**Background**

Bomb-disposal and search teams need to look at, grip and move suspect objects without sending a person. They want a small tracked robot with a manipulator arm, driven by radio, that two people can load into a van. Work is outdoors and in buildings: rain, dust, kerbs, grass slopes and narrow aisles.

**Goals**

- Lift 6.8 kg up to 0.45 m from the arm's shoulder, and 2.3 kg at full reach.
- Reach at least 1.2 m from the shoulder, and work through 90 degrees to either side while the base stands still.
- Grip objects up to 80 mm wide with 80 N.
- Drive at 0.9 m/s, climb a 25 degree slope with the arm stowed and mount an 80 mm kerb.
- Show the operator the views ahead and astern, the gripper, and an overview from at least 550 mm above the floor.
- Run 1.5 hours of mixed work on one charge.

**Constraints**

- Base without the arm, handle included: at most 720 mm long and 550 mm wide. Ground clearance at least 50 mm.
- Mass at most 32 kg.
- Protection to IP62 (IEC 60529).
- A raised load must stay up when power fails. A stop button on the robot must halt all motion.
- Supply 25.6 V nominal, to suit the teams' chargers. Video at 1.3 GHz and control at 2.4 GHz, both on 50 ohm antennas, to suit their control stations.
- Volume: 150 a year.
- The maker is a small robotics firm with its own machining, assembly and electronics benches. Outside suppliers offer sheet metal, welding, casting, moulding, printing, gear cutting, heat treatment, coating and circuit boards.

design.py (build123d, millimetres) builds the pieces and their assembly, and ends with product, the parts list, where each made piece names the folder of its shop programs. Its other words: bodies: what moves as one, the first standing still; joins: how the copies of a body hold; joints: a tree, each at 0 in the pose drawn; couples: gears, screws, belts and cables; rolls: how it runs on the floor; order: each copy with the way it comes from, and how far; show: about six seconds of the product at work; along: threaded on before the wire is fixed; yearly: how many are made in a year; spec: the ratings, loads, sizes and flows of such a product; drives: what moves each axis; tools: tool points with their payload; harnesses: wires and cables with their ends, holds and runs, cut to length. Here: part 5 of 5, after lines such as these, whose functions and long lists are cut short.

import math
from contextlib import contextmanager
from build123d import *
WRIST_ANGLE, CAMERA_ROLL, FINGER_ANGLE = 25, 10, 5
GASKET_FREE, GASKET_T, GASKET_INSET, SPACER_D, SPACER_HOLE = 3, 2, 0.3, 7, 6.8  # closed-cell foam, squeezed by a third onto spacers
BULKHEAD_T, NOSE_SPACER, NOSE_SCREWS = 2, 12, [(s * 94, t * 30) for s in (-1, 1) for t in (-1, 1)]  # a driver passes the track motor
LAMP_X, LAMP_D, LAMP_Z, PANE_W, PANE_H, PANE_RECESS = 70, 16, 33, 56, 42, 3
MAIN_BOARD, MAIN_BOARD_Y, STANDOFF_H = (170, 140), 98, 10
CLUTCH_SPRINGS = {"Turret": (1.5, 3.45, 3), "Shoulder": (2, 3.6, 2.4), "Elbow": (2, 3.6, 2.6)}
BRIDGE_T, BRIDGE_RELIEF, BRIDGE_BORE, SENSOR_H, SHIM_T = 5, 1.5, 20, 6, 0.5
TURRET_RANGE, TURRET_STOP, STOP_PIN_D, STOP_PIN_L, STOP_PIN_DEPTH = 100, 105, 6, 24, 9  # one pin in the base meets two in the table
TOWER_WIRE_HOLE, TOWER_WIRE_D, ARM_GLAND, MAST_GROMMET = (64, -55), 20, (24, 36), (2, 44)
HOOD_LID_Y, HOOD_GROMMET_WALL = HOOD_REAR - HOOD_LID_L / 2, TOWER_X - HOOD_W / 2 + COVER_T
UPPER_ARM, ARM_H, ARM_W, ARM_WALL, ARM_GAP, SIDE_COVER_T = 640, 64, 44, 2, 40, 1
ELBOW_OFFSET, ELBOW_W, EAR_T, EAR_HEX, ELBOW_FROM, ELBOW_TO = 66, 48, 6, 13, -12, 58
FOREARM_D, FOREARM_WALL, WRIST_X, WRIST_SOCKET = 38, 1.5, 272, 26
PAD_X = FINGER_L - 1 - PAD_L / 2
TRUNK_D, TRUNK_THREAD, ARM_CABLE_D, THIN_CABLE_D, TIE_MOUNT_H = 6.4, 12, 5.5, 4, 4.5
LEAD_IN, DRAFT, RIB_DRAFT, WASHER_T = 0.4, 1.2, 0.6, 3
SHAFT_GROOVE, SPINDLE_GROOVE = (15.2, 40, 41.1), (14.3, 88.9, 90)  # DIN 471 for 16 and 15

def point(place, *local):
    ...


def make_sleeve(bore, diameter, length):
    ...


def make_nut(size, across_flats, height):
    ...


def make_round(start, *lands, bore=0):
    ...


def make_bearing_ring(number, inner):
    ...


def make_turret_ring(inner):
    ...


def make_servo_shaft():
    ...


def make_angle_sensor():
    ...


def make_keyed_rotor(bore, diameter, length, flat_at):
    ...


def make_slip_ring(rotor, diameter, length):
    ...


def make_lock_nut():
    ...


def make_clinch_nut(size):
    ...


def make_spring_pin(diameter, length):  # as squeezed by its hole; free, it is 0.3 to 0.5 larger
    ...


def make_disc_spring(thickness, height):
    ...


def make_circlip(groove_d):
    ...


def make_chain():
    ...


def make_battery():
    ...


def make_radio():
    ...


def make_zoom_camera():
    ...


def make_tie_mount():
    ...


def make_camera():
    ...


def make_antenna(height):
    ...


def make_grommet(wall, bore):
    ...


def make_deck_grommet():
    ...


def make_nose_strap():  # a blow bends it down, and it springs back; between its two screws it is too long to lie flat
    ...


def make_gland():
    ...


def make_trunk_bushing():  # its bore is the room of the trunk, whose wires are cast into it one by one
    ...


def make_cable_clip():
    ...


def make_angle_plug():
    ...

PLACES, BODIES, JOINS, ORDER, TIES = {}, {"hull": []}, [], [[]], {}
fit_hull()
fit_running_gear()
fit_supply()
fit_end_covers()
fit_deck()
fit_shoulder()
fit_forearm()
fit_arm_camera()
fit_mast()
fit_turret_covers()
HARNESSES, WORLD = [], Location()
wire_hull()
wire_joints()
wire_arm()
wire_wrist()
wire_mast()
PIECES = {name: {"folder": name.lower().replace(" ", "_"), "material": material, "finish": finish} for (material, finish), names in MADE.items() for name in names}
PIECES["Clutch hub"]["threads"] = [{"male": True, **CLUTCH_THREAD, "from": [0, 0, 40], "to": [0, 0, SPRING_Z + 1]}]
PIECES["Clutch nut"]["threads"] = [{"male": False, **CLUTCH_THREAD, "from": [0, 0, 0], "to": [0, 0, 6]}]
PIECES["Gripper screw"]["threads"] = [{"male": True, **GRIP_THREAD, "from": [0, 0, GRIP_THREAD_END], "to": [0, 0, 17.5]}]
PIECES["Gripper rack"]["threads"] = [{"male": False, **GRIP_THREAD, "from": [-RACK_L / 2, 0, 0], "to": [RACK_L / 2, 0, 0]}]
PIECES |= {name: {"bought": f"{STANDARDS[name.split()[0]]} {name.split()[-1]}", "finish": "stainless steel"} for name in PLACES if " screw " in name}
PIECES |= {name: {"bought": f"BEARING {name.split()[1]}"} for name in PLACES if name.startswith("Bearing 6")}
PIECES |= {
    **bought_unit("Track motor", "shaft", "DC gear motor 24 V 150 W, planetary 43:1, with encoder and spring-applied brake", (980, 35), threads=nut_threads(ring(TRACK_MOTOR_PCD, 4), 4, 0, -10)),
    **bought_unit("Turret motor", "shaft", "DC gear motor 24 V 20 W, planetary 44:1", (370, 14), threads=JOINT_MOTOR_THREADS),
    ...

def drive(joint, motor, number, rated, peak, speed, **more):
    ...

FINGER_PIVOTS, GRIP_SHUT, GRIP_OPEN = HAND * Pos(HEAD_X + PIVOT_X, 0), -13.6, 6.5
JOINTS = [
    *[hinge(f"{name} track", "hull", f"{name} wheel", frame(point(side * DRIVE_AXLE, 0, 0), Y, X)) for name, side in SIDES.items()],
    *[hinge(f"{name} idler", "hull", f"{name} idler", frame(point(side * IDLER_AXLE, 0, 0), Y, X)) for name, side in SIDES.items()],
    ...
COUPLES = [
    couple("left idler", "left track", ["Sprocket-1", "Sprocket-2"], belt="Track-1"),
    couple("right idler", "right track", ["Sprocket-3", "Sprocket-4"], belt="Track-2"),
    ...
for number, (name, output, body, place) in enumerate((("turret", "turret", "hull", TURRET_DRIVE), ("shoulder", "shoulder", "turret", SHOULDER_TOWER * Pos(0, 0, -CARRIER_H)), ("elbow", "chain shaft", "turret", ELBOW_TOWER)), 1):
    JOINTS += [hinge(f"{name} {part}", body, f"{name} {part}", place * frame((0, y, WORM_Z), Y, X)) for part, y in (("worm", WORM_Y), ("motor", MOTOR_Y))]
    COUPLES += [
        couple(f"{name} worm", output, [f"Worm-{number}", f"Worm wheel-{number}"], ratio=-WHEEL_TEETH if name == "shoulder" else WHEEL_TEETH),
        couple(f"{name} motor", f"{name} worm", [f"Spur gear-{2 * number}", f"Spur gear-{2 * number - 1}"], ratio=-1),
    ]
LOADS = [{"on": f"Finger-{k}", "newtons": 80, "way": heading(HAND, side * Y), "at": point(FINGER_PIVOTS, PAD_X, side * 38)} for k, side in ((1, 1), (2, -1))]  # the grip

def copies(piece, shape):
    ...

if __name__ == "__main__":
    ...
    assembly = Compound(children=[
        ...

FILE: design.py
        *copies("Servo shaft", make_servo_shaft()),  # Servo shaft
        *copies("Angle sensor", make_angle_sensor()),  # Angle sensor
        *copies("Angle sensor rotor", make_keyed_rotor(16, 22, SENSOR_H, 7.3)),  # Angle sensor rotor
        *copies("Slip ring", make_slip_ring(20, 33, 22)),  # Slip ring
        *copies("Slip ring rotor", make_keyed_rotor(12, 20, 22, 5.2)),  # Slip ring rotor
        *copies("Capsule slip ring", make_slip_ring(5, 12.4, 20)),  # Capsule slip ring
        *copies("Capsule slip ring rotor", make_round(2, (9, 5), (5, 23))),  # Capsule slip ring rotor
        *copies("Turret outer ring", make_turret_ring(False)),  # Turret outer ring
        *copies("Turret inner ring", make_turret_ring(True)),  # Turret inner ring
        *copies("Bearing 7001 outer ring", make_bearing_ring("7001", False)),  # Bearing 7001 outer ring
        *copies("Bearing 7001 inner ring", make_bearing_ring("7001", True)),  # Bearing 7001 inner ring
        *copies("Chain", make_chain()),  # Chain
        *copies("Battery", make_battery()),  # Battery
        *copies("Radio", make_radio()),  # Radio
        *copies("Camera", make_camera()),  # Camera
        *copies("Zoom camera", make_zoom_camera()),  # Zoom camera
        *copies("White lamp", make_round(-16, (LAMP_D, 0), (21, 2))),  # White lamp
        *copies("Infrared lamp", make_round(-16, (LAMP_D, 0), (21, 2))),  # Infrared lamp
        *copies("Video antenna", make_antenna(205)),  # Video antenna
        *copies("Control antenna", make_antenna(186)),  # Control antenna
        *copies("Stop button", make_round(-24, (16, 0), (22, 6), (14, 16), (30, 26))),  # Stop button
        *copies("Master switch", make_round(-24, (16, 0), (24, 8), (19, 22))),  # Master switch
        *copies("Vent plug", make_round(-8, (16, 0), (20, 4), (17, 14))),  # Vent plug
        *copies("Deck vent", make_round(-9, (16, 0), (21, 2.5), (21, 4, 16))),  # Deck vent
        *copies("Charge socket", make_round(-12, (16, 0), (21, 3), (18, 14))),  # Charge socket
        *copies("Wrist socket", make_round(-7, (16, 0), (18, 3), (12, 17))),  # Wrist socket
        *copies("Wrist plug", make_angle_plug()),  # Wrist plug
        *copies("Panel nut", make_nut(16, 19, 3)),  # Panel nut
        *copies("Lip seal", make_sleeve(21.8, 35, 7)),  # Lip seal
        *copies("Nose strap", make_nose_strap()),  # Nose strap
        *copies("Bore cap", make_round(1, (35.2, 8))),  # Bore cap
        *copies("Thrust bush", make_round(-1.5, (13, 0), (8.04, 8), bore=6.02)),  # Thrust bush
        *copies("Turret spring", make_disc_spring(*CLUTCH_SPRINGS["Turret"][::2])),  # Turret spring
        *copies("Shoulder spring", make_disc_spring(*CLUTCH_SPRINGS["Shoulder"][::2])),  # Shoulder spring
        *copies("Elbow spring", make_disc_spring(*CLUTCH_SPRINGS["Elbow"][::2])),  # Elbow spring
        *copies("Spring pin 2.5x10", make_spring_pin(2.5, 10)),  # Spring pin 2.5x10
        *copies("Spring pin 3x16", make_spring_pin(3, 16)),  # Spring pin 3x16
        *copies("Spring pin 6x12", make_spring_pin(6, 12)),  # Spring pin 6x12
        *copies("Spring pin 6x24", make_spring_pin(STOP_PIN_D, STOP_PIN_L)),  # Spring pin 6x24
        *copies("Pivot pin", make_round(0, (5.99, 28), (6.06, 36))),  # Pivot pin
        *copies("Drive pin", make_round(-5, (2.49, -1.7), (2.55, 1.7), (2.49, 5))),  # Drive pin
        *copies("Washer", make_sleeve(5.3, 10, 1)),  # Washer
        *copies("Shim ring", make_sleeve(22, 27.9, SHIM_T)),  # Shim ring
        *copies("Support washer", make_sleeve(6.05, 12, 1)),  # Support washer
        *copies("Spacer ring", make_sleeve(15.1, 20, (ELBOW_W - ARM_W) / 2)),  # Spacer ring
        *copies("Spacer", make_sleeve(4.3, SPACER_D, GASKET_T)),  # Spacer
        *copies("Long spacer", make_sleeve(4.3, SPACER_D, NOSE_SPACER)),  # Long spacer
        *copies("Deck grommet", make_deck_grommet()),  # Deck grommet
        *copies("Circlip 16", make_circlip(SHAFT_GROOVE[0])),  # Circlip 16
        *copies("Circlip 15", make_circlip(SPINDLE_GROOVE[0])),  # Circlip 15
        *copies("Wide washer", make_sleeve(6.4, 22, WASHER_T)),  # Wide washer
        *copies("Grommet", make_grommet(3, ARM_CABLE_D)),  # Grommet
        *copies("Thin grommet", make_grommet(2, ARM_CABLE_D)),  # Thin grommet
        *copies("Trunk bushing", make_trunk_bushing()),  # Trunk bushing

        *copies("Hood grommet", make_round(-HOOD_GROMMET_WALL - 1.5, (24, -HOOD_GROMMET_WALL), (TOWER_WIRE_D + 0.5, 0), (24, 1.5), bore=16)),  # Hood grommet
        *copies("Small grommet", make_grommet(3, THIN_CABLE_D)),  # Small grommet
        *copies("Large grommet", make_round(-4.5, (19, -3), (16, 0), (19, 2), bore=10)),  # Large grommet
        *copies("Tie mount", make_tie_mount()),  # Tie mount
        *copies("Tube plug", make_round(-12, (FOREARM_D - 2 * FOREARM_WALL + 0.1, 0), (FOREARM_D, 3))),  # Tube plug
        *copies("Port plug", make_round(-6.5, (23, -5), (20, 0), (27, 4))),  # Port plug
        *copies("Cable clip", make_cable_clip()),  # Cable clip
        *copies("Cable gland", make_gland()),  # Cable gland
        *copies("Bumper", make_round(-4, (14, 0))),  # Bumper
        *copies("Standoff", make_sleeve(3, 4.2, STANDOFF_H)),  # Standoff
        *copies("Lock nut", make_lock_nut()),  # Lock nut
        *copies("Clinch nut M3", make_clinch_nut(3)),  # Clinch nut M3
        *copies("Clinch nut M4", make_clinch_nut(4)),  # Clinch nut M4
    ])

product = {
    "name": "Tracked robot with manipulator arm",
    "yearly": 150,
    "pieces": PIECES,
    "bodies": BODIES,
    "joins": JOINS,
    "joints": JOINTS,
    "couples": COUPLES,
    # The greased worm sets give 44%, and are rated at 40%: the shoulder's gearmotor gives 5 N m, the elbow's 4.2, the turret's 1.4, the small ones 3
    "drives": [
        drive("left track", "Track motor", 1, 7, 20, 660, brake=True),
        drive("right track", "Track motor", 2, 7, 20, 660, brake=True),
        drive("turret", "Turret motor", 1, 20, 28, 20),
        drive("shoulder", "Shoulder motor", 1, 68, 90, 12),
        drive("elbow", "Elbow motor", 1, 57, 75, 14, **{"with": "shoulder"}),
        drive("wrist", "Small motor", 1, 3, 3.5, 90),
        drive("grip", "Small motor", 2, 23, 27, 2.6),
        drive("pan", "Servo", 1, 0.5, 0.9, 60),
        drive("tilt", "Servo", 2, 0.5, 0.9, 45),
    ],
    # The drives hold the payload at full reach. As on a crane, tipping sets a load chart ahead and abeam: 6.8 kg to 0.45 m from the shoulder, 2.3 kg to 0.9 m
    # and 1 kg at full reach, standing level. The controller keeps to it by the joints' angles and currents, and draws it in on a slope by the hull's tilt sensor.
    # Above two thirds of the tipping moment it holds the tracks to 0.1 m/s, from which the brakes' dead stop cannot tip the robot.
    # The elbow holds 6.8 kg on a level forearm: 55 of its 57 N m.
    "tools": [{"on": "Gripper head-1", "at": point(FINGER_PIVOTS, PAD_X, 0), "payload_kg": 2.3}],
    "rolls": {"along": [0, -1, 0], "wheels": [["left track", "Sprocket-2"], ["right track", "Sprocket-4"]]},
    "harnesses": HARNESSES,
    "order": ORDER[0],
    "show": [
        {"move": {"roll": 300, "pan": -90}, "seconds": 1.5},
        {"move": {"shoulder": 95, "elbow": 30, "turret": 20, "wrist": WRIST_ANGLE, "grip": 5.5, "tilt": -30}, "seconds": 2},
        {"move": {"grip": -11}, "seconds": 0.7},
        {"move": {"shoulder": 45, "elbow": 60, "turret": -45, "wrist": 180, "pan": -130, "tilt": 40}, "seconds": 2},
    ],
    # The IP number holds for hull, ends, pods, radio case and the turret's hood; the chain and the gripper's rack are only guarded
    "spec": {"grams": 25000, "size": [480, None, None], "volts": 25.6, "ip": 62, "run_hours": 1.5, "loads": LOADS},
}
